Hand-over note: survey vehicle, after the visit to a harbour and coastal survey office

The customer maps the sea floor from small boats with towed sonar. They want an autonomous underwater vehicle: propeller-driven, free-swimming, running programmed lines. We expect to build 20 a year. It is a premium product; reliability counts before price.

What they need:
- Work down to 300 m in sea water, and now and then in a fresh lake. Re-ballasting between the two is acceptable.
- Survey for 10 hours at 3 knots, and reach 5 knots against a tide.
- At most 2.2 m long and 80 kg. It slides through a launch chute 350 mm wide.
- Two people lift it, one at each end. Each lifting point must take 1,050 N upward, for a jerk at the rail.
- Carry their side-scan sonar: one bar on each flank, 526 mm long, 35 wide and 20 high, looking 22.5° below level. Drive noise must not spoil its record.
- Carry a downward velocity log with a Ø120 head, and an inertial unit. Their headings must agree within 0.2° after any service.
- Report by radio and satellite at the surface, and by sound below it.
- Keep hands and ropes away from the propeller.
- If anything fails, come up unaided and signal for 10 hours with the main batteries dead.
- Charge and hand over its data without being opened.

It lives in salt water and gets knocked about on deck.

On our side: we are a usual small marine-equipment maker, with assembly, a test tank and general machining in house. Outside firms do castings, composites, moulding, printing, sheet work, welding, coating and circuit boards.

**Design reasoning**

**What 300 m and ten hours ask for**

At 300 m the pressure is 1,025 × 9.81 × 300 = 3.0 MPa. On a hull of Ø230 that pushes each end inward with 125 kN. The vehicle must also float when dead, so every kilogram needs almost a litre of displacement.

I start with diameter. At 3 knots, with a drag coefficient of 0.5 on the frontal area, a Ø230 body drags about 25 N. That is 39 W of useful work, or roughly 90 W from the battery. With the instruments I estimate a mean draw of 205 W. Two 48 V, 22 Ah packs hold 2,112 Wh. A shorter hull of Ø300 would be easier to pack, but has 1.7 times the frontal area. It would draw about 270 W and stop after 7.8 hours. I take Ø230 and a length of 2.0 m, which also gives the sonar bars a straight flank.

The vehicle floats slightly and dives by driving forward with its fins deflected. That needs no ballast pump, and a dead vehicle rises.

**A thin hull that still holds screws**

The dry hull is in three sections of 6061-T6: tail cone, control hull and main hull, closed in front by a bulkhead. The main hull is the heavy one. A plain tube 15 mm thick would hold every blind thread, but weighs about 10.5 kg more than one thinned between its fixings, and I cannot float that. A plain 6 mm tube has no depth for threads, and over its 880 mm it would buckle near 5.4 MPa. So I turn 6 mm bays between rings 15 mm thick. Hoop stress in a bay is 3.0 × 115 / 6 = 58 MPa, against a yield of about 276. The longest bay buckles near 16 MPa. The rings also carry the chassis frames and the transducer screws.

Sections join by Ø210 spigots with two O-rings each. Shoulders take the end load, so the eight radial M5 screws only keep a joint shut. The screws lie outboard of the seals, and the socket's mouth is 1 mm wider in radius there, so that the rings pass the screw holes untouched. One screw is 6° out of step, so a joint closes one way only.

The nose is flooded. Camera, lamp, obstacle sonar, water probe, release magnet and drop weight all want water round them, and a flooded shell can be printed nylon, 4 mm thick over most of its area. Three blocks of closed-cell PVC foam, 1.37 litres together, give back about 1 kg of lift.

**Drive and steering**

At 5 knots the same drag coefficient gives 70 N. I choose a three-bladed propeller of Ø200 and pitch 90. I estimate 74 N from it at 2,000 rpm for 1.8 N·m. The motor gives 1.9 N·m at that speed and drives the shaft directly. A small fast motor with a gearbox would be lighter, but its tooth noise would sit beside the sonar.

Two opposed 7201 bearings carry the shaft. Sea pressure on the Ø12 shaft is 340 N, starting thrust 200 N and the spring preload 250 N. Together they put 790 N on the bearing cap. A carbon and ceramic face seal, an oil chamber and a lip seal keep the water out. The propeller runs inside a hoop of 111 mm inner radius on four struts.

Four fins stand in a diagonal cross. Their tips reach radius 214, which makes the vehicle 308 mm wide with the fins straight and 336 with them at 25°. In an upright cross the same fins would be 428 mm across and miss the chute. Cut to fit it, they would lose about a third of their span. The price is that all four move for every manoeuvre.

At 5 knots a fully loaded fin carries about 35 N. Even with the pressure centred at mid-chord, 16 mm behind the shaft, that is 0.6 N·m. Sea pressure pushes the fin shaft's collar on to its bush with 340 N, which adds about 0.5 N·m of friction. A 3.2 N·m servo through 20 and 40 teeth gives 2 N·m rated and 6 peak, which leaves room for seal drag. Pins stop the fins at ±30°; the controller uses ±25°.

**Making twenty a year**

Nothing here pays for a mould or die. Pressure parts are turned, then milled and hard anodised. Turning gives round seal faces, and it wants all bays and ledges to be rings. Chassis plates are laser-cut, and the rails are sawn bar. Handles, nose, fairings, fins and propeller are printed in PA12, which allows hollow and blended shapes. Nylon creeps under a screw, so stainless sleeves take the clamping at the handles and propeller. Shafts are 316. Two zinc anodes protect the aluminium beside the stainless steel.

I buy the motor, servos, bearings, seals, batteries, sensors, antennas and sealed fittings. Whatever meets the sea must be ordered for 300 m or 35 bar at least.

**Wiring, opening and closing**

Batteries, power board, computer and recorder sit on a chassis bolted to the control hull. Everything wired to the main hull or bulkhead ends on a payload tray that stays in the main hull. One floating 16-pin plug joins the two. The mid joint therefore opens with eight screws, and the hull slides off the batteries with the nose still on. Looms are tied to the trays, with slack at the tail joint. The serial bus runs in screened pairs in the long looms, and never leaves the dry hull.

The velocity log and the inertial unit both locate on the main hull, so opening a joint does not disturb them. A dowel 46 mm from the log's stem allows ±0.06°. Two pegs 80 mm apart allow the inertial unit ±0.02°.

Assembly goes outward from the control hull: fittings and mast, chassis, main hull with its payload tray, trim plates, tail, bulkhead, nose, then drop weight. The four servos form one core that draws forward out of the tail while the fins stay in place.

**Check against the note**

- *Depth, 300 m:* the 6 mm walls leave more than four times in hand. The bulkhead's 20 mm floor, taken as a plate free at its edge, sees 1.24 × 3.0 × 91² / 20² = 77 MPa, before the peaks at its connector holes, which about double it, against a yield of 276. Hull, seals and joints are to be tested under pressure.
- *Ten hours at 3 knots:* 2,112 / 205 = 10.3 hours, or 10.0 with 62 Wh kept for the beacons. That leaves no margin on an estimated draw, so it is not shown even with new packs; aged packs will miss it. To be tested. To give ten hours at 80% of their capacity, they must hold 2,112 / 0.8 = 2,640 Wh when new. That needs a longer main hull before release, its float and drag worked out anew, and 13.8 hours of charging at 4 A.
- *Five knots:* 74 N against 70 N, with the motor at 95% of its rating, which leaves 0.1 N·m for the friction of the shaft seals. To be tested. If seals or drag take more, a stronger motor and driver must go in.
- *Size and mass:* length and mass met, at 2.0 m and about 69.5 kg. Upright it also fits the chute's 350 mm: it is at most 342 wide, with unpowered fins pushed against their pins at 30°. Heeled by 2°, those fins touch both walls, so the chute needs guides that hold it upright, or the fins must be shorter. A longer hull, for bigger packs or more lift, must stay within 2.2 m and 80 kg.
- *Lifting:* the bar of the aft handle sees 1,050 × 100 / 8 = 13 N·m, about 14 MPa. I estimate up to 25 MPa at the worst corner of the two handles, against 48 at rupture. To be proof-loaded.
- *Sonar:* the trays carry bars 526 mm long, 35 wide and 20 high, facing 112.5 − 90 = 22.5° below level: met. Noise is to be tested.
- *Heading:* play adds up to ±0.08°. The squareness of the tray comes on top and must be calibrated; to be tested.
- *Links:* antennas and acoustic modem are fitted. Range is to be tested.
- *Propeller guard:* missed in part. The hoop keeps off ropes and hands from the side, but the propeller can be reached from behind, and from ahead between the struts. So the watchdog must keep the supply of drive and fins cut off on deck and beside the boat, until a radio command closes it. It must cut it again before recovery, by radio or at the end of the programmed lines. The model lacks this yet: its cut-out opens only on a leak, excess depth, low charge or timeout. A rope met under way can still get in. Grilles would stop it, but even wire over a tenth of the opening, at a drag coefficient of 1, drags about 13 N at each end at 5 knots, with only 4 N to spare. The customer must say whether it is to run among moorings: that takes grilles, and a drive and packs worked out anew.
- *Coming up:* a magnet holds a 1 kg steel weight without current, and a coil releases it. With 0.65 kg of float and 0.87 kg dropped, the vehicle rises with up to 1.5 kg of water inside. So it comes up after a loss of power or control, if the tank confirms the float. A bigger leak sinks it, and there the target is missed. Question for the customer, before the hull's length is fixed: how much water must it bring up? Each further litre takes about 1 kg more lift, and so a longer hull.
- *Signalling:* the emergency battery's 36 Wh at about 2.4 W gives 15 hours, against the ten asked. Met on paper.
- *Charging and data:* met through one sealed socket. At 4 A the packs take 11 hours, and bigger ones no longer after a ten-hour survey, so it does one long survey a day.
- *Salt and knocks:* open. How long the anodes' 62 g of zinc last must be worked out. On a flat deck the vehicle stands on two printed fin tips and the velocity log, so it needs a cradle, which is not drawn.
- *Fresh water:* with two trim plates and all nine discs off, only 0.2 kg of float remains. To be tested.
- *Cost:* not costed.

The float is my thinnest margin. I sum the displacement over many parts, and it could be 1.8 kg too high. Plates and discs give back 1.7 kg, which still floats the vehicle in the sea but not in a lake. The tank must settle it; if float is short, the main hull must grow before release, by 10 mm for each 0.3 kg. The centre of buoyancy is also only 10 mm above the centre of mass. Rated propeller torque would heel the hull about 16° if the fins did not hold it level. At a start, when they cannot, 2.8 N·m would heel it about 24° if brought up slowly; all at once, it could swing it to twice that. So the driver, which now allows that peak, must hold the torque down until the fins bite.

The model does not yet include the changes named above: it still has the 2.0 m hull and the 2,112 Wh packs, and lacks any grilles.

design.py (build123d, millimetres) builds the pieces and their assembly, and ends with product, the parts list, where each made piece names the folder of its shop programs. Its other words: bodies: what moves as one, the first standing still; joins: how the copies of a body hold; joints: a tree, each at 0 in the pose drawn; holds_by: the pair that keeps a setting, or hand, or load; couples: gears, screws, belts and cables; order: each copy with the way it comes from, and how far; show: about six seconds of the product at work; yearly: how many are made in a year; spec: the ratings, loads, sizes and flows of such a product; drives: what moves each axis; balances: it walks, flies, swims or balances; harnesses: wires and cables with their ends, holds and runs, cut to length. Part 1 of 4:

FILE: design.py
"""Man-portable survey AUV: 2 m, 70 kg, 300 m deep, with four fins in a diagonal cross and a guarded propeller.

A station (_X) runs from the stern to the nose; y, z and radii (_R) count from the hull's axis;
angles run round that axis, from the top toward starboard (-y).
"""

import math
from functools import cache

from build123d import *


LENGTH, NOSE_X = 2000, 1994
HULL_R = 115
AXIS_Z = 154.1

PITCH = {3: 0.5, 4: 0.7, 5: 0.8, 6: 1.0, 8: 1.25}  # ISO 261 coarse threads
CLEARANCE = {3: 3.4, 4: 4.5, 5: 5.5, 6: 6.6}  # ISO 273 medium
CAP_HEAD = {3: 5.5, 4: 7, 5: 8.5, 6: 10}  # ISO 4762
HEXAGON_KEY = {3: 2.5, 4: 3, 5: 4, 6: 5}
COUNTERSINK = 2.24  # ISO 10642: head over thread diameter
TAPPING_PILOT = 2.3
DOWEL_D, DOWEL_LENGTH, DOWEL_DEPTH, DOWEL_HOLE = 4, 16, 8, 4.2  # ISO 2338 m6
KEY_STEP = 6  # degrees; the odd screw of each seam lies to port
PRESS = 0.09  # interference of acetal bushes; their bores close by as much
UP = (Align.CENTER, Align.CENTER, Align.MIN)
DOWN = (Align.CENTER, Align.CENTER, Align.MAX)
FLIP = Rot(180, 0, 0)
AHEAD = (Align.MIN, Align.CENTER, Align.CENTER)


def radial(x, angle, r):
    """A place whose z points away from the hull's axis."""
    return Pos(x, 0, 0) * Rot(angle, 0, 0) * Pos(0, 0, r)


def ahead(x, y=0, z=0):
    """A place whose z points to the nose, with its x to port and its y up."""
    return Pos(x, y, z) * Plane.YZ.location


def astern(x, y=0, z=0):
    return ahead(x, y, z) * Rot(0, 180, 0)


def circle_of(place, r, count, first=0):
    return [place * Rot(0, 0, first + 360 / count * k) * Pos(r, 0, 0) for k in range(count)]


def keyed(count):
    """The angles of a ring of screws. One is out of step, so that the joint goes together one way only."""
    return [360 / count * (k + 0.5) - KEY_STEP * (k == count - 2) for k in range(count)]


def corners(place, half_x, half_y):
    return [place * Pos(x, y, 0) for x in (-half_x, half_x) for y in (-half_y, half_y)]


def raised(places, height):
    return [place * Pos(0, 0, height) for place in places]


def from_station(x, places):
    """The places as a piece sees them whose origin is on the axis at this station."""
    return [Pos(-x, 0, 0) * place for place in places]


def profile_from(x, profile):
    return [(point[0] - x, *point[1:]) for point in profile]


# ---- Skin
THRUSTER_SEAM = 140
TAIL_SEAM = 455
MID_SEAM = 755
NOSE_SEAM = 1758
TAIL_END = 64
TAIL_ARC, TAIL_SLOPE = 680, 18
CONE_X = TAIL_SEAM - TAIL_ARC * math.sin(math.radians(TAIL_SLOPE))
NOSE_ARC, NOSE_FACE_ARC, NOSE_CORNER = 740, 320, 46


def skin_r(x):
    if x < CONE_X:
        return skin_r(CONE_X) - (CONE_X - x) * math.tan(math.radians(TAIL_SLOPE))
    arc, run = (TAIL_ARC, TAIL_SEAM - x) if x < TAIL_SEAM else (NOSE_ARC, max(x - NOSE_SEAM, 0))
    return HULL_R - arc + math.sqrt(arc**2 - run**2)


def on_skin(x, angle):
    """A place on the skin whose z is square to it."""
    slope = math.degrees(math.atan2(skin_r(x + 0.1) - skin_r(x - 0.1), 0.2))
    return radial(x, angle, skin_r(x)) * Rot(0, -slope, 0)


# ---- Section joints: spigot 210 H8/f7, grooves for ISO 3601 cord 3.53
SOCKET_R, SPIGOT_PLAY, SPIGOT_LENGTH, SPIGOT_BORE_R = 105, 0.04, 35, 91
SECTION_CORD, GROOVE_DEPTH, GROOVE_WIDTH = 3.53, 2.8, 4.8
GROOVES = (20, 28)  # middles, from the seam
STEP, STEP_LENGTH, STEP_RAMP, STEP_PLAY = 1, 13.5, 3, 0.08  # a socket's mouth is wider, so that the O-rings pass its screw holes untouched
SEAM_SCREW_SETBACK, SEAM_SCREW_SUNK, SEAM_SCREW_REACH = 10, 0.2, 7.2
SECTION_ANGLES = keyed(8)
TAIL_SEAM_SCREWS = [radial(TAIL_SEAM - SEAM_SCREW_SETBACK, a, HULL_R) for a in SECTION_ANGLES]
MID_SEAM_SCREWS = [radial(MID_SEAM + SEAM_SCREW_SETBACK, a, HULL_R) for a in SECTION_ANGLES]
NOSE_SEAM_SCREWS = [radial(NOSE_SEAM - SEAM_SCREW_SETBACK, a, HULL_R) for a in keyed(10)]
SPIGOT_THREADS = raised(TAIL_SEAM_SCREWS + MID_SEAM_SCREWS, SOCKET_R + STEP - STEP_PLAY - HULL_R)
PRY_NOTCH, PRY_FLOOR_R, PRY_ANGLES = (18, 10), 108, (160, 340)
JOINT_DOWEL, JOINT_DOWEL_LENGTH = ahead(MID_SEAM, 0, 110.5), 24  # it enters before the payload plug
JOINT_DOWEL_ROOM = JOINT_DOWEL_LENGTH - DOWEL_DEPTH + 1


def socket_mouth(seam, way, r):
    """The profile of a socket from its seam inward; way is 1 if it runs forward from there."""
    return [(seam + way * x, r + rise) for x, rise in ((0, STEP + 0.5), (1, STEP), (STEP_LENGTH + 0.5, STEP), (STEP_LENGTH + 0.5 + STEP_RAMP, 0))]


def spigot_root(seam, way, r):
    return [(seam, r + STEP - STEP_PLAY), (seam + way * STEP_LENGTH, r + STEP - STEP_PLAY), (seam + way * (STEP_LENGTH + STEP_RAMP), r - SPIGOT_PLAY)]


def groove_spans(middles):
    return [(x - GROOVE_WIDTH / 2, x + GROOVE_WIDTH / 2) for x in middles]


# ---- Front bulkhead
BULKHEAD_X, BULKHEAD_FLOOR = 1714, 20
WET_FACE_X = BULKHEAD_X + BULKHEAD_FLOOR
BULKHEAD_LENGTH = NOSE_SEAM - BULKHEAD_X
BULKHEAD_GROOVES = (7, 15)
SKIRT_R, SKIRT_LENGTH = 110, 20
# Two lugs pass through notches in the nose's skirt and take screws of their own, so that the bulkhead stays pinned with the nose off
LUG_R, LUG_FROM, LUG_TO, LUG_WIDTH, LUG_ROOT = SKIRT_R - 0.1, 25, BULKHEAD_LENGTH - 2, 42, 4.5
LUG_SCREW_ANGLE = 8
BULKHEAD_SCREWS = [radial(NOSE_SEAM - SEAM_SCREW_SETBACK, a, HULL_R) for a in (0, 180 - LUG_SCREW_ANGLE, 180 + LUG_SCREW_ANGLE)]
BULKHEAD_OUTSIDE = [(0, SOCKET_R - 1), (2, SOCKET_R - SPIGOT_PLAY), (LUG_TO, SOCKET_R - SPIGOT_PLAY), (BULKHEAD_LENGTH, SOCKET_R - 1)]
BULKHEAD_INSIDE = [(0, 0), (BULKHEAD_FLOOR, 0), (BULKHEAD_FLOOR, SPIGOT_BORE_R), (BULKHEAD_LENGTH, SPIGOT_BORE_R)]
CONNECTORS = {name: ahead(WET_FACE_X, y, z) for name, y, z in
              (("camera", -36, 8), ("sonar", -12, 8), ("release", 12, 8), ("lamp", 36, 8), ("probe", 0, 36))}
PINGER = ahead(WET_FACE_X, 32, 37)
NOSE_ANODE = ahead(WET_FACE_X, -32, 37)
STUD_REACH = 10

# ---- Main hull
BAY_R, RING_R = 109, 100
RING_RAMP = 16  # a hull that sags onto the chassis' frames rides up these 29 degrees
DAM_X, DAM_R, DAM_RAMP = 808, 102, 5  # what passes the mid joint's O-rings gathers behind this dam, round a leak probe
LEDGE_X, LEDGE_T, LEDGE_R, LEDGE_SCREW_R = 1700, 8, 89, 94  # the payload frame seats on its front face
LEDGE_SCREWS, LEDGE_DOWELS = ([radial(LEDGE_X, side * a, LEDGE_SCREW_R) * Rot(0, 90, 0) for a in angles for side in (-1, 1)] for angles in ((58, 104), (81,)))
HULL_BAYS = [profile_from(MID_SEAM, [(a, RING_R), (a + RING_RAMP, BAY_R), (b - RING_RAMP, BAY_R), (b, RING_R)]) for a, b in ((DAM_X - 2, 1106), (1118, 1262), (1274, 1424))]
FRONT_BAYS = [(a - MID_SEAM, b - MID_SEAM) for a, b in ((1436, 1462), (1476, 1491), (1539, 1566), (1578, 1630))]  # no frame passes these
MAIN_OUTSIDE = profile_from(MID_SEAM, [(MID_SEAM, HULL_R - 0.6), (MID_SEAM + 0.6, HULL_R), (NOSE_SEAM - 0.6, HULL_R), (NOSE_SEAM, HULL_R - 0.6)])
MAIN_INSIDE = profile_from(MID_SEAM, [
    *socket_mouth(MID_SEAM, 1, SOCKET_R), (DAM_X - DAM_RAMP, SOCKET_R), (DAM_X, DAM_R), (DAM_X + RING_RAMP, DAM_R), (DAM_X + RING_RAMP, RING_R),
    (LEDGE_X - LEDGE_T, RING_R), (LEDGE_X - LEDGE_T, LEDGE_R), (LEDGE_X, LEDGE_R), (LEDGE_X, RING_R),
    (BULKHEAD_X, RING_R), (BULKHEAD_X, SOCKET_R), (NOSE_SEAM - SKIRT_LENGTH - 3, SOCKET_R),
    (NOSE_SEAM - SKIRT_LENGTH, SOCKET_R + 1), (NOSE_SEAM - SKIRT_LENGTH, SKIRT_R), (NOSE_SEAM - 1, SKIRT_R), (NOSE_SEAM, SKIRT_R + 0.5)])

# ---- Nose
NOSE_WALL, SKIRT_PLAY = 4, 0.2
CHIN_X, CHIN_Z, CHIN_ARC, CHIN_GAP = 1860, -60, 900, 1.6  # the chin's seam is an arc with this lowest point
FLOOD_HOLE_X, FLOOD_HOLE_D, FLOOD_HOLE_ANGLE = 1968, 7, 72
VENT_D, NOSE_VENT = 5, on_skin(1768, -19)  # lets the air out at the crown
PROBE, PROBE_D, PROBE_HEAD, PROBE_THREAD, PROBE_SEAT = on_skin(1920, 16), 42, 3, 20, 9
SONAR_D, SONAR_LENGTH, SONAR_X = 56, 68, 1925
CROWN_PAD, CROWN_WALL = (104, 64), 8  # the shell is thicker under the handle

# ---- Inside the nose
SHELF_Z, SHELF_T, SHELF_WIDTH, SHELF_LENGTH, SHELF_LEG, SHELF_BEND = -30, 4, 100, 230, 45, 5
SHELF = Pos(WET_FACE_X, 0, SHELF_Z)
SHELF_LEG_HOLES = [(y, down) for y in (-39, 39) for down in (25, 37)]
SHELF_SCREWS = [ahead(WET_FACE_X, y, SHELF_Z - down) for y, down in SHELF_LEG_HOLES]
HUNG_X = {"release": 1800, "camera": 1864, "lamp": 1908}  # units under the shelf
HUNG = {name: Pos(x, 0, SHELF_Z - SHELF_T) for name, x in HUNG_X.items()}
HUNG_SCREW_Y, GLAND_D, GLAND_HEIGHT = 14, 9, 8
GLAND_AHEAD = {"release": 18, "camera": 0, "lamp": 0}
MAGNET_D, MAGNET_HEIGHT = 50, 32
WEIGHT_D, WEIGHT_HEIGHT = 64, 40
WEIGHT_OUTSIDE = [(0, WEIGHT_D / 2 - 3), (3, WEIGHT_D / 2), (WEIGHT_HEIGHT - 1, WEIGHT_D / 2), (WEIGHT_HEIGHT, WEIGHT_D / 2 - 1)]
GUIDE_BORE, GUIDE_WALL, GUIDE_WINDOW_D, GUIDE_BOSS = WEIGHT_D + 4, 3, 20, (11, 12)  # the weight cocks 6 degrees at most in its guide
GUIDE_SCREWS = [HUNG["release"] * Pos(0, y, 0) for y in (-41, 41)]
CHUTE_BORE = GUIDE_BORE + 2
TRIM_DISC_D, TRIM_DISC_T, TRIM_DISC_COUNT = 44, 5, 9  # changed through a hole in the chin; each is 52 g in water and 3 degrees of pitch
NOSE_TRIM = Pos(1843, 42, SHELF_Z - SHELF_T) * Rot(180, 0, 0)
CAMERA_D, CAMERA_HEIGHT = 44, 60
LAMP_D, LAMP_HEIGHT = 36, 54
SONAR_FOOT_HOLES = corners(Pos(17, 0, SHELF_Z), 8, 9)
CHIN_SCREWS = [Pos(1888, y, SHELF_Z - SHELF_T) * Rot(180, 0, 0) for y in (-38, 38)]
CHIN_POST_D, CHIN_POST_FLOOR = 14, 5
FOAM_R, FOAM_T, FOAM_BOTTOM, FOAM_TOP, FOAM_COUNT = 99, 40, -26, 88, 3
FOAM_TUNNEL = (104, 112, 20)  # width, height and corner, round the pinger and the wet plugs
FOAM_RODS = [(-80, 0), (80, 0)]  # on a diameter: with a bar across the hull's mouth, their nuts draw the bulkhead
FOAM_ROD_LENGTH = 165

# ---- Handles and dorsal fin: side outlines as (station, z)
HANDLE_T, HANDLE_EDGE, FOOT_T, FOOT_WIDTH, FOOT_SEAT = 18, 3, 5, 44, 4.4
FOOT_SCREW_ANGLE, FOOT_SCREW_REACH = 7.5, 7.6
FRONT_HANDLE_T = 24  # its aft post is slender
HANDLE_FOOT_T, HANDLE_FOOT_WIDTH, HANDLE_SEAT, WELL_ROOT, BLEND_ARC = 7, 56, 6.5, 1.8, 40
LIMITER_D, LIMITER_FLANGE_D, LIMITER_FLANGE_T = 8, 13, 2
LIMITER_TOP = HANDLE_SEAT + LIMITER_FLANGE_T
LIMITER_OUTSIDE = [(0, LIMITER_D / 2), (HANDLE_SEAT, LIMITER_D / 2), (HANDLE_SEAT, LIMITER_FLANGE_D / 2), (LIMITER_TOP, LIMITER_FLANGE_D / 2)]
INSERT_D, INSERT_GRIP, INSERT_HEXAGON, INSERT_LENGTH, INSERT_BOSS_D, INSERT_PLAY = 9, 10, 14, 13, 23, 0.3  # its head lies under the nose's crown
FRONT_HANDLE = [(1706, 128), (1725, 128), (1725, 100), (1867, 100), (1823, 182), (1706, 182)]
FRONT_HANDLE_SLOT, FRONT_HANDLE_FOOT = (1770, 152.5, 102, 28), (1728, 1874)
FRONT_HANDLE_BLEND = (1750, 1844, 18)  # the middles of its round ends, and its height
FRONT_HANDLE_SCREWS = [radial(NOSE_SEAM - SEAM_SCREW_SETBACK, side * LUG_SCREW_ANGLE, HULL_R) for side in (-1, 1)]
NOSE_INSERTS = [on_skin(1840, side * 8.5) for side in (-1, 1)]
DORSAL_FIN = [(1641, 129), (1614, 129), (1614, 122), (1592, 112), (1477, 112), (1546, 178), (1641, 178)]
DORSAL_EYE, DORSAL_LANYARD, DORSAL_FOOT = (1598, 122, 13), (1573, 170, 5), (1459, 1588)
DORSAL_SCREWS = [on_skin(1470, 0), on_skin(1572, -FOOT_SCREW_ANGLE), on_skin(1572, FOOT_SCREW_ANGLE)]
AFT_HANDLE = [(448, 80), (256, 80), (292, 174), (448, 174)]
AFT_HANDLE_SLOT, AFT_HANDLE_FOOT = (368, 141, 100, 30), (256, 452)
AFT_HANDLE_BLEND = (284, 422, 18)
AFT_HANDLE_SCREWS = [on_skin(x, side * a) for x, a in ((312, 9.5), (398, 8.5)) for side in (-1, 1)]
HANDLE_SEATS = AFT_HANDLE_SCREWS + FRONT_HANDLE_SCREWS + NOSE_INSERTS

# ---- Modem and Doppler log
STEM_D, STEM_PLAY, STEM_END_R, STEM_CORD, STEM_GROOVE, STEM_SEAL_R = 30, 0.06, 94, 2.5, (2, 3.3), (103.5, 109)
STEM_LEAD_IN = 1.5
MODEM_X, MODEM_D, MODEM_TOP = 1670, 55, 192
SADDLE_TOP, MODEM_FLANGE = 120, (106, 66, 7)
SADDLE_FOOT = (1566, 1732, 60, 96)  # from, to, half width, z
SADDLE_RIM = (1607, 1725, 49, 1.7)  # from, to, half width, fullness; a blunt rim in place of a feather edge
MODEM_HOLES = (34, 15)
DOPPLER_X, DOPPLER_D, COLLAR_TOP, DOPPLER_TOP = 1515, 120, 117, 148
DOPPLER_HOLES, DOPPLER_FLAT, BEAM_ANGLE, BEAM_D = (18, 15), 24, 30, 34
UNIT_SCREW_R, UNIT_SCREW_REACH = 122, 8
MODEM, DOPPLER = radial(MODEM_X, 0, SADDLE_TOP), radial(DOPPLER_X, 180, COLLAR_TOP)
UNIT_THREADS = [place for x, angle, holes in ((MODEM_X, 0, MODEM_HOLES), (DOPPLER_X, 180, DOPPLER_HOLES))
                for place in corners(radial(x, angle, math.sqrt(HULL_R**2 - holes[1] ** 2)), *holes)]
UNIT_PORTS = [radial(MODEM_X, 0, HULL_R), radial(DOPPLER_X, 180, HULL_R)]
DOPPLER_PEG, DOPPLER_SLOT = Pos(-46, 0, 0), (6, DOWEL_D + 0.03)  # the stem, and a dowel in this slot of the log, hold its heading to 0.06 degrees
DOPPLER_DOWEL = UNIT_PORTS[1] * DOPPLER_PEG

# ---- Flank arrays; across an array, y runs toward its upper edge
ARRAY_X, ARRAY_ANGLE, TRAY_LENGTH, TRAY_R = 1468, 112.5, 564, 122
TRAY_LOW, TRAY_SHOULDER, TRAY_HIGH, TRAY_DROP = -19, 22, 33, 10
BAR_FROM, BAR_TO, BAR_WIDTH, BAR_HEIGHT = -280, 214, 35, 20
BAR_STEP_TO, BAR_STEP_HEIGHT = 246, 8
ARRAY_STEM_AT, ARRAY_STEM_D, ARRAY_SCREWS_AT, ARRAY_SCREW_SEAT = 180, 16, (-200, 0, 200), 5
ARRAYS = [radial(ARRAY_X, side * ARRAY_ANGLE, TRAY_R) for side in (1, -1)]
ARRAY_THREADS = [array * Pos(x, 0, HULL_R - TRAY_R) for array in ARRAYS for x in ARRAY_SCREWS_AT]
ARRAY_PORTS = [array * Pos(ARRAY_STEM_AT, 0, HULL_R - TRAY_R) for array in ARRAYS]
FAIRING_X = ARRAY_X + TRAY_LENGTH / 2 + 0.5
FAIRING_SWEEP = [(12, TRAY_HIGH), (22, 24), (32, 1), (44, -13), (62, TRAY_LOW + 2)]
FAIRING_SCREWS, PORT_FAIRING_SCREWS = ([radial(1768, side * angle, HULL_R + 2) for angle in (104, 113)] for side in (1, -1))

# ---- Control hull; ports as (thread, pitch, head diameter, radius of the seat, bore of the O-ring)
CONTROL_BORE_R = 102
CONTROL_LENGTH = MID_SEAM - TAIL_SEAM
CONTROL_OUTSIDE = [
    (-SPIGOT_LENGTH, SOCKET_R - 1), (2 - SPIGOT_LENGTH, SOCKET_R - SPIGOT_PLAY), *reversed(spigot_root(0, -1, SOCKET_R)), (0, HULL_R - 0.6), (0.6, HULL_R)]
CONTROL_OUTSIDE += [(CONTROL_LENGTH - x, r) for x, r in reversed(CONTROL_OUTSIDE)]
CONTROL_INSIDE = [(-SPIGOT_LENGTH, SPIGOT_BORE_R + 1), (1 - SPIGOT_LENGTH, SPIGOT_BORE_R)]
CONTROL_INSIDE += [(CONTROL_LENGTH - x, r) for x, r in reversed(CONTROL_INSIDE)]
CONTROL_BAY = (8, CONTROL_LENGTH - 8)
CONTROL_GROOVES = [-x for x in GROOVES] + [CONTROL_LENGTH + x for x in GROOVES]
LARGE_PORT, SMALL_PORT, SENSOR_PORT = (20, 1.5, 34, 111, 23), (12, 1.5, 20, 114, 13), (8, 1, 15, 111, 9)
PORT_CORD, PORT_GROOVE, PORT_END_R = 1.5, (1.15, 2.1), 96
PORTS = {name: (x, angle, kind) for name, x, angle, kind in (
    ("switch", 583, 92, LARGE_PORT), ("service", 640, 92, LARGE_PORT), ("depth", 612, 98, SENSOR_PORT), ("valve", 570, 45, LARGE_PORT),
    ("uhf", 480, 0, SMALL_PORT), ("wifi", 528, 0, SMALL_PORT), ("gnss", 612, 0, SMALL_PORT), ("strobe", 692, 0, SMALL_PORT))}
PORT = {name: radial(x, angle, kind[3]) for name, (x, angle, kind) in PORTS.items()}
SPANNER_HOLES = (13, 3, 2)  # radius, diameter, depth: switch and socket are tightened with a pin spanner
ROTOR_D, ROTOR_LENGTH, SWITCH_THROW = 14, 12, 90
MOUTH_THREAD, MOUTH_PITCH, MOUTH_DEPTH, CAP_LID, CAP_REACH = 14, 1, 11, (19, 2), 7  # the service socket's mouth and cap
ANODE_D, ANODE_T, ANODE_REACH = 34, 6, 6
AFT_ANODE_ANGLE, AFT_ANODE_R = 225, 113
AFT_ANODE = radial(600, AFT_ANODE_ANGLE, AFT_ANODE_R)

# ---- Mast: rows as (z, from, to, half width)
MAST_X, MAST_WALL, MAST_FULLNESS = 590, 3, 3.2
MAST_BODY = [(105, 457, 720, 30), (140, 457, 716, 29), (175, 460, 713, 26), (196, 464, 710, 22), (206, 469, 708, 19)]
MAST_HEAD = [(190, 556, 683, 17), (215, 558, 682, 17), (240, 564, 681, 17), (252, 574, 680, 15)]
MAST_SCREWS = [on_skin(x, 0) for x in (504, 652)]
MAST_POST_D, MAST_POST_FLOOR = 15, 5
UHF_TOP, WIFI_TOP, ANTENNA_D = 360, 268, 10
GNSS_TOP, GNSS_D = 244, 24
STROBE_D, STROBE_LENS, STROBE_TOP = 18, (207, 237), 243

# ---- Fins: sections as (radius, trailing edge, leading edge, thickness)
FIN_X, FIN_ANGLES, FIN_TRAVEL, FIN_STOP = 312, (45, 135, 225, 315), 25, 30
FIN_SECTIONS = [(76, 243, 347, 18), (210, 254, 338, 15), (214, 257, 334, 8)]
FIN_GAP, FIN_BOSS_D = 2, 20
FINS = [radial(FIN_X, angle, 0) for angle in FIN_ANGLES]

# ---- Fin drives
FIN_SHAFT_D, FIN_SHAFT_PLAY, FIN_SHAFT_END_R, FIN_SCREW_R, FIN_SCREW_SEAT = 12, 0.06, 185, 168, 7.7
FIN_STUB_D, FIN_STUB_R, FIN_SOCKET_PLAY = 10, 135, 0.2  # the shaft is thinner in the blade
FIN_PIN_R, FIN_PIN_LENGTH = 110, 24  # this pin turns the fin; the screw keeps it on
GLAND_BORE, GLAND_NECK, GLAND_FLOOR_R, GLAND_SEAT_R, GLAND_SEAT_D, GLAND_LEAD_IN = 17, 15, 76, 97, 23, 0.6
BUSH_BORE, BUSH_FLANGE_D, BUSH_FLANGE_T, OUTER_BUSH_LENGTH, INNER_BUSH_HEAD = 12.15, 22, 2, 8, 4
FIN_CORD, FIN_SEAL_ROOM, PTFE_RING = 3, 4, (12.2, 16.8, 1)
COLLAR_R, COLLAR_D, COLLAR_T = GLAND_SEAT_R + BUSH_FLANGE_T, 18, 2
MODULE, LEADER_TEETH, FOLLOWER_TEETH, BACKLASH = 1, 20, 40, 0.1
GEAR_R, GEAR_FACE, HUB_D, HUB_TOP, SET_SCREW_AT, FLAT_DEPTH = 52, 7, 24, 18, 12.5, 1
FIN_FLAT, FIN_SCREW = (8, 17), 3
GEAR_BORE, GEAR_MOUTH, GEAR_SEAT_PLAY = 9, 9.6, 0.03  # the flat lies on this thinner seat, which passes the O-rings untouched
STOP_PIN_AT = 15
SPRING_PIN_D, SPRING_PIN_L, SPRING_PIN_WALL, SPRING_PIN_CHAMFER, SPRING_PIN_SLOT = 4, 16, 0.8, 0.75, 0.48  # ISO 8752 as fitted; 4.6 across when free
SERVO_X = FIN_X + MODULE * (LEADER_TEETH + FOLLOWER_TEETH) / 2  # machined faces alone set this: the cone's ledge, the carrier's end and its pockets
SERVO_R, SPLINE_D, SPLINE_ROOT, SPLINE_TEETH, SPLINE_TOP = 40, 5.9, 5.3, 25, 15.4  # 25T servo spline
SERVO_CASE, SERVO_UP, SERVO_MIDDLE, SERVO_EARS, SERVO_HOLES = (40.4, 20, 36.7), 10, -10.1, (54.5, 2.5), (24.75, 5)  # standard servo case
SERVO_GROMMET = (5, 2.5)
SERVO_LEAD = ahead(SERVO_MIDDLE + SERVO_CASE[0] / 2 + SERVO_GROMMET[1], 0, SERVO_UP - SERVO_CASE[2] + 5)
LEADER_WEB, LEADER_RECESS, SPLINE_PLAY = 3.5, 8, 0.04
SERVOS = [radial(SERVO_X, angle, SERVO_R) for angle in FIN_ANGLES]
SERVO_OUTPUTS = [servo * Rot(0, 0, 180 / LEADER_TEETH) for servo in SERVOS]
FIN_JOURNAL, FIN_STUB, GEAR_SEAT = (FIN_SHAFT_D - FIN_SHAFT_PLAY) / 2, (FIN_STUB_D - FIN_SHAFT_PLAY) / 2, (GEAR_BORE - GEAR_SEAT_PLAY) / 2
FIN_SHAFT_OUTSIDE = profile_from(GEAR_R, [
    (GEAR_R, GEAR_SEAT - 0.6), (GEAR_R + 1, GEAR_SEAT), (GEAR_R + HUB_TOP, GEAR_SEAT), (GEAR_R + HUB_TOP, FIN_JOURNAL - 0.7), (GEAR_R + HUB_TOP + 2, FIN_JOURNAL),
    (COLLAR_R, FIN_JOURNAL), (COLLAR_R, COLLAR_D / 2), (COLLAR_R + COLLAR_T, COLLAR_D / 2),
    (COLLAR_R + COLLAR_T, FIN_JOURNAL), (FIN_STUB_R - 1, FIN_JOURNAL), (FIN_STUB_R + 2, FIN_STUB), (FIN_SHAFT_END_R - 1, FIN_STUB), (FIN_SHAFT_END_R, FIN_STUB - 1)])
BUSH_R = (GLAND_BORE + PRESS) / 2
OUTER_BUSH_OUTSIDE = [(-OUTER_BUSH_LENGTH, BUSH_R - 0.4), (1 - OUTER_BUSH_LENGTH, BUSH_R), (0, BUSH_R), (0, BUSH_FLANGE_D / 2), (BUSH_FLANGE_T, BUSH_FLANGE_D / 2)]
OUTER_BUSH_INSIDE = [(-OUTER_BUSH_LENGTH, BUSH_BORE / 2), (BUSH_FLANGE_T - 0.5, BUSH_BORE / 2), (BUSH_FLANGE_T, BUSH_BORE / 2 + 0.5)]
FIN_END_PLAY = 0.3
INNER_BUSH_NOSE = GLAND_FLOOR_R - GEAR_R - HUB_TOP - PTFE_RING[2] - FIN_END_PLAY
INNER_BUSH_OUTSIDE = [(-INNER_BUSH_NOSE, GLAND_NECK / 2 - 0.1), (0, GLAND_NECK / 2 - 0.1), (0, BUSH_R - 0.3), (0.8, BUSH_R), (INNER_BUSH_HEAD, BUSH_R)]

# ---- Thruster
THRUSTER_SOCKET_R, BELL_R, BELL_FLOOR_X, BELL_END_X = 42, 28, 158, 207
SHAFT_D, SHAFT_COLLAR_D, SHAFT_END_X, SHAFT_THREAD, SHAFT_THREAD_X, SHAFT_TIP_X = 12, 18, 182, 8, 41, 10
BEARING_D, BEARING_WIDTH, BEARING_X = 32, 10, (105, 145)  # 7201 angular-contact bearings
BEARING_SEAT_D, SEAL_TRACK_D = 12.01, 11.96  # m5 and h9, ground
WAVE_HEIGHT, WAVE_SHEET, WAVE_COUNT = 1.6, 0.4, 5  # at working height; nested, their 250 N outweigh full thrust astern and the seal's spring
WAVE_SEAT_X = BEARING_X[0] - WAVE_HEIGHT - (WAVE_COUNT - 1) * WAVE_SHEET
SEAL_D, SEAL_FACE_X, SEAL_SEAT_X, SEAL_HEAD_D, SEAL_SQUEEZE = 28, 78, 84, 24, 0.3
LIP_SEAL_D, LIP_SEAL_PRESS, LIP_SEAL_WIDTH, NECK_X, NECK_D = 22, 0.08, 7, 99, 14  # the room between face seal and lip seal is four fifths full of oil
OIL_PLUG_ANGLE, OIL_PLUG_R, OIL_PLUG_REACH = 225, 27, 8
OIL_PLUG = radial((SEAL_SEAT_X + NECK_X - LIP_SEAL_WIDTH) / 2, OIL_PLUG_ANGLE, OIL_PLUG_R)
CAP_D, CAP_T, CAP_SCREW_R, CAP_BORE = 54, 4, 21.5, 26
COUPLING_X, COUPLING_D, COUPLING_LENGTH, COUPLING_BORE, COUPLING_SCREWS_AT = 164, 30, 39, 10, (7, 32)  # on the shaft's shoulder it runs 2 clear of cap and motor plate
MOTOR_PLATE_T, MOTOR_PLATE_D, MOTOR_PLATE_SCREW_R, MOTOR_PILOT_D, MOTOR_SCREW_R = 6, 83, 37, 28, 22
MOTOR_X, MOTOR_D, MOTOR_LENGTH, MOTOR_SHAFT = BELL_END_X + MOTOR_PLATE_T, 64, 78, 26
KEY_HOLES = [radial(COUPLING_X + COUPLING_SCREWS_AT[1], angle, THRUSTER_SOCKET_R) for angle in range(0, 360, 90)]
KEY_HOLE_D, HOUSING_REACH = 8, 6
THRUSTER_SCREW_R, THRUSTER_SCREW_SEAT_D = 48.5, 11
THRUSTER_SCREWS = [radial(THRUSTER_SEAM + SEAM_SCREW_SETBACK, angle, THRUSTER_SCREW_R) for angle in FIN_ANGLES]
THRUSTER_THREADS = raised(THRUSTER_SCREWS, THRUSTER_SOCKET_R + STEP - STEP_PLAY - THRUSTER_SCREW_R)
CAP_SCREWS = circle_of(ahead(BELL_FLOOR_X), CAP_SCREW_R, 4, 45)
MOTOR_PLATE_SCREWS = circle_of(ahead(BELL_END_X), MOTOR_PLATE_SCREW_R, 4, 45)
CAP_PILOT = BELL_FLOOR_X - BEARING_X[1] - BEARING_WIDTH
CAP_OUTSIDE = [(-CAP_PILOT, BEARING_D / 2 - 0.5), (0.5 - CAP_PILOT, BEARING_D / 2 - 0.04), (0, BEARING_D / 2 - 0.04), (0, CAP_D / 2), (CAP_T, CAP_D / 2)]
MOTOR_PLATE_PILOT = 2
MOTOR_PLATE_OUTSIDE = [(-MOTOR_PLATE_PILOT, BELL_R - 0.5), (0.5 - MOTOR_PLATE_PILOT, BELL_R - 0.03), (0, BELL_R - 0.03), (0, MOTOR_PLATE_D / 2), (MOTOR_PLATE_T, MOTOR_PLATE_D / 2)]
HOUSING_OUTSIDE = profile_from(THRUSTER_SEAM, [
    (TAIL_END, skin_r(TAIL_END)), (THRUSTER_SEAM, skin_r(THRUSTER_SEAM)), *spigot_root(THRUSTER_SEAM, 1, THRUSTER_SOCKET_R),
    (BELL_END_X - 3, THRUSTER_SOCKET_R - SPIGOT_PLAY), (BELL_END_X, THRUSTER_SOCKET_R - 1)])
HOUSING_INSIDE = profile_from(THRUSTER_SEAM, [
    (TAIL_END, SEAL_D / 2 + 0.7), (TAIL_END + 2, SEAL_D / 2), (SEAL_SEAT_X, SEAL_D / 2), (SEAL_SEAT_X, LIP_SEAL_D / 2 + 0.4), (SEAL_SEAT_X + 1, LIP_SEAL_D / 2),
    (NECK_X, LIP_SEAL_D / 2), (NECK_X, NECK_D / 2), (WAVE_SEAT_X, NECK_D / 2),
    (WAVE_SEAT_X, BEARING_D / 2), (BELL_FLOOR_X - 1, BEARING_D / 2), (BELL_FLOOR_X, BEARING_D / 2 + 0.6),
    (BELL_FLOOR_X, BELL_R), (BELL_END_X - 0.8, BELL_R), (BELL_END_X, BELL_R + 0.8)])

# ---- Propeller and guard; blade sections as (radius, chord, thickness)
PROPELLER_X, PROPELLER_PITCH, BLADES = 46, 90, 3  # at 5 knots and 2000 rpm it takes 1.8 N m and gives 74 N
BLADE_SECTIONS = [(14, 30, 11), (35, 38, 9.5), (60, 43, 7), (85, 41, 4.5), (100, 30, 2.5)]
HUB_FROM, HUB_TO, HUB_AFT_R, HUB_FRONT_R = 26, 62, 18, 22
NUT_SEAT_X, NUT_RECESS_D, DRIVE_PIN_X, DRIVE_PIN_D, DRIVE_PIN_LENGTH = 39, 22, 53, 3, 28
SLEEVE_BORE, SLEEVE_PLAY, SLEEVE_FLANGE_T, SLEEVE_MOUTH = 9, 0.03, 3, 0.25
SLEEVE_OUTSIDE = profile_from(HUB_TO, [(NUT_SEAT_X, SHAFT_D / 2 - 0.3), (NUT_SEAT_X + 0.8, SHAFT_D / 2), (HUB_TO - SLEEVE_FLANGE_T, SHAFT_D / 2),
                                       (HUB_TO - SLEEVE_FLANGE_T, SEAL_HEAD_D / 2), (HUB_TO, SEAL_HEAD_D / 2)])
SLEEVE_INSIDE = [(NUT_SEAT_X - HUB_TO, SLEEVE_BORE / 2), (-SLEEVE_MOUTH, SLEEVE_BORE / 2), (0, SLEEVE_BORE / 2 + SLEEVE_MOUTH)]
SLEEVE_SEAT = (SLEEVE_BORE - SLEEVE_PLAY) / 2
SPINNER_OUTSIDE = [(NOSE_X - LENGTH, 4), (HUB_FROM, HUB_AFT_R, 56)]
SPINNER_SCREW_X = 21
SHAFT_FLAT = (COUPLING_X + 2, COUPLING_X + 12)
SHAFT_OUTSIDE = profile_from(SHAFT_TIP_X, [
    (SHAFT_TIP_X, SHAFT_THREAD / 2 - 1), (SHAFT_TIP_X + 1, SHAFT_THREAD / 2), (SHAFT_THREAD_X, SHAFT_THREAD / 2),
    (SHAFT_THREAD_X + 0.5, SLEEVE_SEAT), (HUB_TO, SLEEVE_SEAT), (HUB_TO, SEAL_TRACK_D / 2 - 0.4), (HUB_TO + 1.5, SEAL_TRACK_D / 2), (BEARING_X[0] - 2, SEAL_TRACK_D / 2),
    (BEARING_X[0] - 1, BEARING_SEAT_D / 2), (BEARING_X[0] + BEARING_WIDTH, BEARING_SEAT_D / 2), (BEARING_X[0] + BEARING_WIDTH, SHAFT_COLLAR_D / 2),
    (BEARING_X[1], SHAFT_COLLAR_D / 2), (BEARING_X[1], BEARING_SEAT_D / 2), (COUPLING_X - 1, BEARING_SEAT_D / 2), (COUPLING_X, SHAFT_D / 2 - 0.3),
    (COUPLING_X, COUPLING_BORE / 2 - 0.01), (SHAFT_END_X - 0.6, COUPLING_BORE / 2 - 0.01), (SHAFT_END_X, COUPLING_BORE / 2 - 0.6)])
GUARD_X, GUARD_R, GUARD_WIDTH, GUARD_T, GUARD_EDGE = 52, 111, 20, 6, 2
STRUT_T, STRUT_PLAY, STRUT_FOOT_R, STRUT_TOE, STRUT_SCREW_X, STRUT_SLOT_END = 8, 0.6, 28, 6, 113, 124
STRUT_ANGLES = (0, 90, 180, 270)
STRUT_TIP_R = math.sqrt(GUARD_R**2 - (STRUT_T / 2) ** 2)
STRUT = [(83, STRUT_FOOT_R), (119, STRUT_FOOT_R), (119, STRUT_FOOT_R + STRUT_TOE), (107, STRUT_FOOT_R + STRUT_TOE), (65, STRUT_TIP_R), (53, STRUT_TIP_R)]
STRUT_SCREWS = [radial(STRUT_SCREW_X, angle, STRUT_FOOT_R) for angle in STRUT_ANGLES]

# ---- Tail cone
FIN_RING_R, FIN_RING_X, SERVO_PLATE_X, SERVO_LEDGE_R = 72, 328, 406, 93
TAIL_BAY, TAIL_BAY_R = (350 - TAIL_SEAM, 390 - TAIL_SEAM), 101
TAIL_OUTSIDE = profile_from(TAIL_SEAM, [
    (THRUSTER_SEAM, skin_r(THRUSTER_SEAM)), (CONE_X, skin_r(CONE_X)), (TAIL_SEAM - 0.6, skin_r(TAIL_SEAM - 0.6), TAIL_ARC), (TAIL_SEAM, HULL_R - 0.6)])
TAIL_INSIDE = profile_from(TAIL_SEAM, [
    *socket_mouth(THRUSTER_SEAM, 1, THRUSTER_SOCKET_R), (176, THRUSTER_SOCKET_R), (180, 54), (236, FIN_RING_R),
    (FIN_RING_X, FIN_RING_R), (FIN_RING_X, SERVO_LEDGE_R), (SERVO_PLATE_X, SERVO_LEDGE_R), (SERVO_PLATE_X, SOCKET_R),
    *reversed(socket_mouth(TAIL_SEAM, -1, SOCKET_R))])
SERVO_PLATE, SERVO_PLATE_D, SERVO_PLATE_T, SERVO_PLATE_SCREW_R = ahead(SERVO_PLATE_X), 208, 6, 98
SERVO_PLATE_SLOT = (-17, 58, 26)  # z, width, height
FINGER_HOLES, FINGER_HOLE_D = circle_of(Pos(), 79, 2), 22
SERVO_PLATE_SCREWS = circle_of(SERVO_PLATE, SERVO_PLATE_SCREW_R, 4, 45)
CORE_DOWELS = [SERVO_PLATE * Rot(0, 0, angle) * Pos(SERVO_PLATE_SCREW_R, 0, 0) for angle in (20, 180)]  # off a diameter: the core seats one way only
CARRIER_FROM, CARRIER_R, CARRIER_BORE_R, CARRIER_REACH = 292, 42, 34, 10
STOP_RING_R, STOP_RING_TO = GEAR_R - 1, 302
STOP_NOTCH = 2 * STOP_PIN_AT * math.sin(math.radians(FIN_STOP)) + SPRING_PIN_D
CARRIER_OUTSIDE = profile_from(SERVO_PLATE_X, [
    (CARRIER_FROM, STOP_RING_R - 1), (CARRIER_FROM + 1, STOP_RING_R), (STOP_RING_TO, STOP_RING_R), (STOP_RING_TO, CARRIER_R), (SERVO_PLATE_X, CARRIER_R)])
SERVO_FLAT = (STOP_RING_TO - SERVO_PLATE_X, 362 - SERVO_PLATE_X)
POCKETS = from_station(SERVO_PLATE_X, [servo * Pos(SERVO_MIDDLE, 0, 0) for servo in SERVOS])
POCKET, POCKET_CORNER, POCKET_RELIEF_D, LEAD_NOTCH = (40.5, 20.2), 3, 5, (10.5, 5.5)
POCKET_RELIEFS = [side / 2 - 1.5 for side in POCKET]
CARRIER_SCREWS = circle_of(SERVO_PLATE, (CARRIER_R + CARRIER_BORE_R) / 2, 4)

# ---- Chassis
FLANGE_X, FLANGE_D, FLANGE_SCREW_R, FRAME_T = MID_SEAM + SPIGOT_LENGTH, 207, 96.5, 8
FLANGE_SCREWS = [ahead(FLANGE_X) * Rot(0, 0, angle) * Pos(FLANGE_SCREW_R, 0, 0) for angle in keyed(6)]
PLATE_T, WINDOW_TOP = 3, 44
FRAME_X, FRAME_D, FRAME_SILL = (1108, 1426), 199.4, 9
RAIL, RAIL_END_REACH = 12, 8
CROSSING_D = 5  # a frame shifts 0.5 each way on its screws, and is pushed home against the cradle
MAIN_RAIL_FROM, MAIN_RAIL_TO, MAIN_RAIL_Y = FLANGE_X + FRAME_T, 1438, 84
CONTROL_RAIL_FROM, CONTROL_RAIL_Y, CONTROL_TRAY_Z = 496, 68, -30
FRAME_SCREWS = [Pos(x + FRAME_T / 2, 0, -RAIL / 2) * radial(0, angle, MAIN_RAIL_Y + RAIL / 2) for x in FRAME_X for angle in (90, 270)]
BATTERY, BATTERY_HOLES = (280, 120, 70), (110, 36)
CRADLE_T, CRADLE_BEND, CRADLE_WIDTH, CRADLE_FLOOR = 2, 2, 126, -72
TONGUE_Y, TONGUE_WIDTH = 38, 34  # the cradles' floors butt on flange and frame, so that the chassis carries itself with the hull off
DECK_LENGTH, DECK_WIDTH, DECK_HOLES = 290, 2 * MAIN_RAIL_Y + RAIL, (120, MAIN_RAIL_Y)
CRADLES = [Pos(955, 0, 0), Pos(1269, 0, 0) * Rot(0, 0, 180)]
DECK_TOP = CRADLE_T + PLATE_T
CONTROL_TRAY, CONTROL_TRAY_LENGTH, CONTROL_TRAY_HOLES = Pos(640, 0, CONTROL_TRAY_Z), 288, (120, CONTROL_RAIL_Y)
TIE_SLOT, TIE_BRIDGE, TRAY_HOLE_D = (8, 4.5), 4, 5
DECK_TIE_X, DECK_TIE_Y, CONTROL_TIE_X, CONTROL_TIE_Y = (-130, 0, 130), 57, (-125, 10, 110), 52
DECK_TIES = [(x, side * DECK_TIE_Y) for x in DECK_TIE_X for side in (-1, 1)]
CONTROL_TIES = [(x, side * CONTROL_TIE_Y) for x in CONTROL_TIE_X for side in (-1, 1)]
# Trim weights slide onto two studs just inside the tail joint. For fresh water two come off, with the discs in the nose.
TRIM_R, TRIM_TOP, TRIM_T, TRIM_COUNT, TRIM_STUD_LENGTH = 88, -46, 12, 3, 70
TRIM_HOLES = [Pos(y, -69) for y in (-30, 30)]
HANGER_X, HANGER_WIDTH, HANGER_REACH = 600, 96, 9
HANGER_SCREWS = [Pos(HANGER_X + FRAME_T / 2, y, CONTROL_TRAY_Z) for y in (-40, 0, 40)]

# ---- Payload tray. It goes into the main hull from the front and stays there, with all that is wired to that hull and the bulkhead.
PAYLOAD_TRAY_LENGTH, PAYLOAD_TRAY_WIDTH = 240, 148
PAYLOAD_TRAY = Pos(LEDGE_X - PAYLOAD_TRAY_LENGTH / 2, 0, -FRAME_T)  # its front edge is drawn against the frame, which squares it to the hull's axis
PAYLOAD_WINDOWS = [(-60, 56, 56), (10, 40, 72), (120, 132, 104)]  # x, length, width; the last is open to the front, for the leads from below
PAYLOAD_TIE_SLOT, PAYLOAD_TIE_BRIDGE = (10, 6), 8  # a tie goes through its slot and round the tray's edge, beside the transceiver
PAYLOAD_TIES = [(x, side * (PAYLOAD_TRAY_WIDTH - PAYLOAD_TIE_BRIDGE) / 2) for x, side in ((-80, -1), (-45, 1))]
CHEEK, CHEEK_Y, CHEEK_SCREWS_AT, CHEEK_END_SCREW = [(0, 0), (0, 44), (-120, 12), (-120, 0)], (PAYLOAD_TRAY_WIDTH - FRAME_T) / 2, (-104, -20), 34
CHEEKS = [Pos(LEDGE_X, side * CHEEK_Y + FRAME_T / 2, 0) * Rot(90, 0, 0) for side in (-1, 1)]
CHEEK_SCREWS = [Pos(LEDGE_X + x, side * CHEEK_Y, 0) * Rot(180, 0, 0) for side in (-1, 1) for x in CHEEK_SCREWS_AT]
CHEEK_ENDS, TRAY_ENDS = ([ahead(LEDGE_X, side * CHEEK_Y, z) for side in (-1, 1)] for z in (CHEEK_END_SCREW, -FRAME_T / 2))
ARCH_WIDTH, ARCH_BOTTOM = 124, -32
# One floating plug joins the chassis to the tray, and parts by itself when the mid joint is opened
DOCK_Y, DOCK_Z, DOCK_PLATE, DOCK_PLATE_T = 46, 17, (56, 38, 11), 4  # the plate's width, height, and top above the plug's middle
DOCK_PLATES = [ahead(FRAME_X[1] + FRAME_T, DOCK_Y, DOCK_Z), astern(LEDGE_X - PAYLOAD_TRAY_LENGTH, DOCK_Y, DOCK_Z)]
DOCK_FEET, DOCK_EARS = [Pos(x, -DOCK_Z - FRAME_T / 2) for x in (-12, 12)], [Pos(x, 0) for x in (-22, 22)]
DOCK_FLANGE, DOCK_NOSE, DOCK_SHROUD, DOCK_BACK, DOCK_FLOAT = (52, 14, 3), (26, 8, 10.5), (32, 14), 5, 1.5

# ---- Boards as (length, width) and bought cases as (length, width, height)
BOARD_T, BOARD_MARGIN = 1.6, 5
STANDOFF, STANDOFF_D = 12, 4.2  # self-clinching standoff M3, from the sheet's far face
CLINCH = {4: (5.4, 7.9, 2), 6: (8.75, 11, 4)}  # self-clinching nuts: hole, body, its height
POWER_BOARD, TAIL_BOARD, PAYLOAD_BOARD = (200, 104), (124, 60), (94, 128)
POWER_BOARD_AT = Pos(944, 0, CRADLE_T + STANDOFF)
TAIL_BOARD_AT = ahead(SERVO_PLATE_X + STANDOFF, 0, 30)
PAYLOAD_BOARD_AT = Pos(1622, 0, STANDOFF - FRAME_T)


def board_holes(size, place=Pos()):
    """One in each corner, and on a long board one in the middle of each long edge."""
    half_x, half_y = (side / 2 - BOARD_MARGIN for side in size)
    return corners(place, half_x, half_y) + [place * Pos(0, y, 0) for y in (-half_y, half_y) if half_x > 60]


CASE_EAR, CASE_EAR_T, SOCKET_HEIGHT = 12, 3, 4
SOCKET_SIZE = {"Micro-Fit 2x1": (8, 10), "Micro-Fit 2x2": (10, 10), "Micro-Fit 2x3": (13, 10), "push-pull 10": (16, 16), "JST GH 4": (9, 6),
               "JST XH 3": (12, 8), "JST PH 5": (14, 7), "RJ45": (17, 16), "USB-C": (13, 8), "SMA": (8, 8), "XT30": (13, 8), "MR30": (14, 8), "XT60": (19, 11)}
CASES = {"computer": (130, 84, 40), "radio": (64, 70, 26), "recorder": (140, 100, 36), "transceiver": (130, 110, 44),
         "driver": (56, 40, 16), "reserve": (72, 38, 38)}
CASE_AT = {
    "computer": Pos(690, 0, CONTROL_TRAY_Z + PLATE_T), "radio": Pos(552, 0, CONTROL_TRAY_Z + PLATE_T), "recorder": Pos(1290, 0, DECK_TOP),
    "transceiver": Pos(1552, 0, -FRAME_T) * Rot(180, 0, 0), "driver": ahead(SERVO_PLATE_X + SERVO_PLATE_T, 0, -54), "reserve": ahead(MAIN_RAIL_FROM, 0, 66)}


def top_socket(case, kind, x, y):
    return kind, Pos(x, y, CASES[case][2] + SOCKET_HEIGHT)


def end_socket(case, kind, end, y, z):
    return kind, Pos(end * (CASES[case][0] / 2 + SOCKET_HEIGHT), 0, 0) * (ahead if end > 0 else astern)(0, y, z)


def case_holes(case, place=Pos()):
    length, width, _ = CASES[case]
    rows = (-width / 2 + 8, width / 2 - 8) if width > 50 else (0,)
    return [place * Pos(end * (length + CASE_EAR) / 2, y, 0) for end in (-1, 1) for y in rows]

SOCKETS = {
    "computer": {"supply": top_socket("computer", "Micro-Fit 2x2", 48, 9), "radio": top_socket("computer", "USB-C", -48, 30),
                 "service": end_socket("computer", "JST GH 4", 1, -12, 20), "network": top_socket("computer", "RJ45", 10, -27)},
    "radio": {"uhf": end_socket("radio", "SMA", -1, 16, 14), "wifi": end_socket("radio", "SMA", -1, 0, 14),
              "gnss": end_socket("radio", "SMA", -1, -16, 14), "computer": top_socket("radio", "USB-C", 18, 26),
              "beacon": top_socket("radio", "Micro-Fit 2x1", 18, -24)},
    "recorder": {"supply": top_socket("recorder", "Micro-Fit 2x1", -56, 36), "computer": end_socket("recorder", "RJ45", -1, -27, 22),
                 "camera": end_socket("recorder", "JST GH 4", 1, 12, 22), "sonar": end_socket("recorder", "JST GH 4", 1, 27, 22)},
    "transceiver": {"supply": end_socket("transceiver", "Micro-Fit 2x1", 1, -32, 14), "network": end_socket("transceiver", "JST GH 4", -1, -34, 30),
                    "starboard": end_socket("transceiver", "push-pull 10", 1, 10, 30), "port": end_socket("transceiver", "push-pull 10", 1, -10, 30)},
    "driver": {"supply": top_socket("driver", "XT30", 17, -10), "command": top_socket("driver", "JST XH 3", -17, -10),
               "phases": top_socket("driver", "MR30", 10, 8), "hall": top_socket("driver", "JST PH 5", -10, 8)},
    "reserve": {"supply": top_socket("reserve", "Micro-Fit 2x1", 0, 0)},
}
BATTERY_SOCKET = Pos(120, 0, BATTERY[2] + SOCKET_HEIGHT) * Rot(0, 0, 90)
INERTIAL, INERTIAL_BASE, INERTIAL_HOLES, INERTIAL_PEGS = Pos(1520, 0, 0), (94, 6.5), (36, 36), [(0, -40), (0, 40)]
PEG_HOLE, PEG_SLOT = (PAYLOAD_TRAY.inverse() * INERTIAL * Pos(*peg) for peg in INERTIAL_PEGS)  # a reamed hole and a slot hold its heading to 0.03 degrees
PEG_SLOT_LENGTH, PEG_SLOT_DEPTH = 7, 6
LEAK_PROBE = (16, 8, 4)
# Probes lie low on the servo plate's aft face, behind which the shaft seals drain, on the hulls' floors, and in the mid joint's sump
BILGES, SUMP_PROBE_R = [(1605, BAY_R), (690, CONTROL_BORE_R), (1445, BAY_R)], SOCKET_R - 1
LEAK_PROBES = [astern(SERVO_PLATE_X, 0, -88) * Rot(0, 0, 180), *[Pos(x, 0, -math.sqrt(r**2 - (LEAK_PROBE[1] / 2) ** 2)) for x, r in BILGES],
               ahead(MAIN_RAIL_FROM, 0, LEAK_PROBE[0] / 2 - SUMP_PROBE_R) * Rot(0, 0, 90)]


# ---- Shared features

def tap_depth(size, reach):
    """How deep a blind hole is tapped for a screw that reaches so far in."""
    return reach + 1.6 * PITCH[size]


def drill_depth(size, reach):
    return tap_depth(size, reach) + 1.6 * PITCH[size]


def blind_threads(places, size, reach):
    with Locations(*places):
        Hole(size / 2, tap_depth(size, reach))
        Hole((size - PITCH[size]) / 2, drill_depth(size, reach))


def seam_screw_holes(places):
    with Locations(*places):
        CounterSinkHole(CLEARANCE[5] / 2, 5 * COUNTERSINK / 2 + SEAM_SCREW_SUNK, HULL_R - SOCKET_R + 1, 90)


def holes(places, d):
    """Round openings in the open sketch, under these places."""
    with Locations(*[(place.position.X, place.position.Y) for place in places]):
        Circle(d / 2, mode=Mode.SUBTRACT)


def seen_from(origin, places):
    return [origin.inverse() * place for place in places]


def turn(outside, inside=None, axis=Axis.X, mode=Mode.ADD):
    """Revolves two profiles of (place along the axis, radius[, radius of the arc that ends there])."""
    inside = inside or [(outside[0][0], 0), (outside[-1][0], 0)]
    points = [*outside, *reversed(inside), outside[0]]
    with BuildSketch(Plane.XY if axis == Axis.X else Plane.ZX) as half:
        with BuildLine():
            for start, end in zip(points, points[1:]):
                if len(end) > 2:
                    RadiusArc(start[:2], end[:2], end[2])
                else:
                    Line(start[:2], end)
        make_face()
    revolve(half.sketch, axis, mode=mode)


def plain_bore(outside, d):
    return [(outside[0][0], d / 2), (outside[-1][0], d / 2)]


def grooves(spans, inner, outer, axis=Axis.X):
    with BuildSketch(Plane.XY if axis == Axis.X else Plane.ZX) as section:
        for start, end in spans:
            with Locations((start, inner)):
                Rectangle(end - start, outer - inner, align=Align.MIN)
    revolve(section.sketch, axis, mode=Mode.SUBTRACT)


@cache
def nose_skin(grow=0):
    """The nose and the first 60 mm of the hull, grown outward; its origin is at the seam."""
    tip = NOSE_X - NOSE_SEAM
    with BuildPart() as skin:
        with BuildSketch() as half:
            Rectangle(tip + 10, HULL_R + 10, align=Align.MIN)
            with Locations((0, HULL_R - NOSE_ARC)):
                Circle(NOSE_ARC + grow, mode=Mode.INTERSECT)
            with Locations((tip - NOSE_FACE_ARC, 0)):
                Circle(NOSE_FACE_ARC + grow, mode=Mode.INTERSECT)
            fillet(half.vertices().filter_by(lambda v: v.X > 1 and v.Y > 1), NOSE_CORNER + grow)
            Rectangle(60, HULL_R + grow, align=(Align.MAX, Align.MIN))
        revolve(axis=Axis.X)
    return skin.part


@cache
def tail_skin(grow=0):
    """The tail, grown outward; its origin is at the seam."""
    with BuildPart() as skin:
        turn(profile_from(TAIL_SEAM, [(TAIL_END, skin_r(TAIL_END) + grow), (CONE_X, skin_r(CONE_X) + grow), (TAIL_SEAM, HULL_R + grow, TAIL_ARC)]))
    return skin.part


@cache
def tube_skin(grow=0):
    with BuildPart() as skin:
        turn([(-LENGTH / 4, HULL_R + grow), (LENGTH / 4, HULL_R + grow)])
    return skin.part


def foil(plane, chord, thickness):
    """A NACA four-digit section with its leading edge at the plane's origin and a blunt trailing edge at -x."""
    edge, shares = 0.55, [(1 - math.cos(math.pi * k / 8)) / 2 for k in range(9)]
    side = [(-chord * s, 5 * (thickness - edge) * (0.2969 * s**0.5 - 0.126 * s - 0.3516 * s**2 + 0.2843 * s**3 - 0.1036 * s**4) + edge * s) for s in shares]
    with BuildSketch(plane) as section:
        with BuildLine():
            back = Spline(*side[::-1], *[(x, -y) for x, y in side[1:]])
            Line(back @ 1, back @ 0)
        make_face()
    return section.sketch


def oval(z, start, end, half_width, fullness=2):
    """A level superellipse from x = start to end."""
    bend = lambda v: math.copysign(abs(v) ** (2 / fullness), v)
    turns = [2 * math.pi * (k + 0.5) / 32 for k in range(32)]
    with BuildSketch(Plane.XY.offset(z)) as section:
        with BuildLine():
            Spline(*[((start + end) / 2 + (end - start) / 2 * bend(math.cos(t)), half_width * bend(math.sin(t))) for t in turns], periodic=True)
        make_face()
    return section.sketch


def gear_outline(teeth):
    """Involute teeth of 20 degrees, the first on +x."""
    pitch_r = MODULE * teeth / 2
    base, root, tip = pitch_r * math.cos(math.radians(20)), pitch_r - 1.25 * MODULE, pitch_r + MODULE
    involute = lambda r: math.tan(math.acos(min(base / r, 1))) - math.acos(min(base / r, 1))
    half = lambda r: (math.pi * MODULE / 2 - BACKLASH) / (2 * pitch_r) + involute(pitch_r) - involute(r)
    point = lambda r, k, side: (r * math.cos(2 * math.pi * k / teeth + side * half(r)), r * math.sin(2 * math.pi * k / teeth + side * half(r)))
    radii = [root + (tip - root) * k / 5 for k in range(6)]
    with BuildSketch() as outline:
        with BuildLine():
            for k in range(teeth):
                Spline(*[point(r, k, -1) for r in radii])
                RadiusArc(point(tip, k, -1), point(tip, k, 1), -tip)
                Spline(*[point(r, k, 1) for r in reversed(radii)])
                RadiusArc(point(root, k, 1), point(root, k + 1, -1), -root)
        make_face()
    return outline.sketch


def spline_points(play=0):
    turns = [(math.pi * k / SPLINE_TEETH, ((SPLINE_ROOT if k % 2 else SPLINE_D) + play) / 2) for k in range(2 * SPLINE_TEETH)]
    return [(r * math.cos(t), r * math.sin(t)) for t, r in turns]
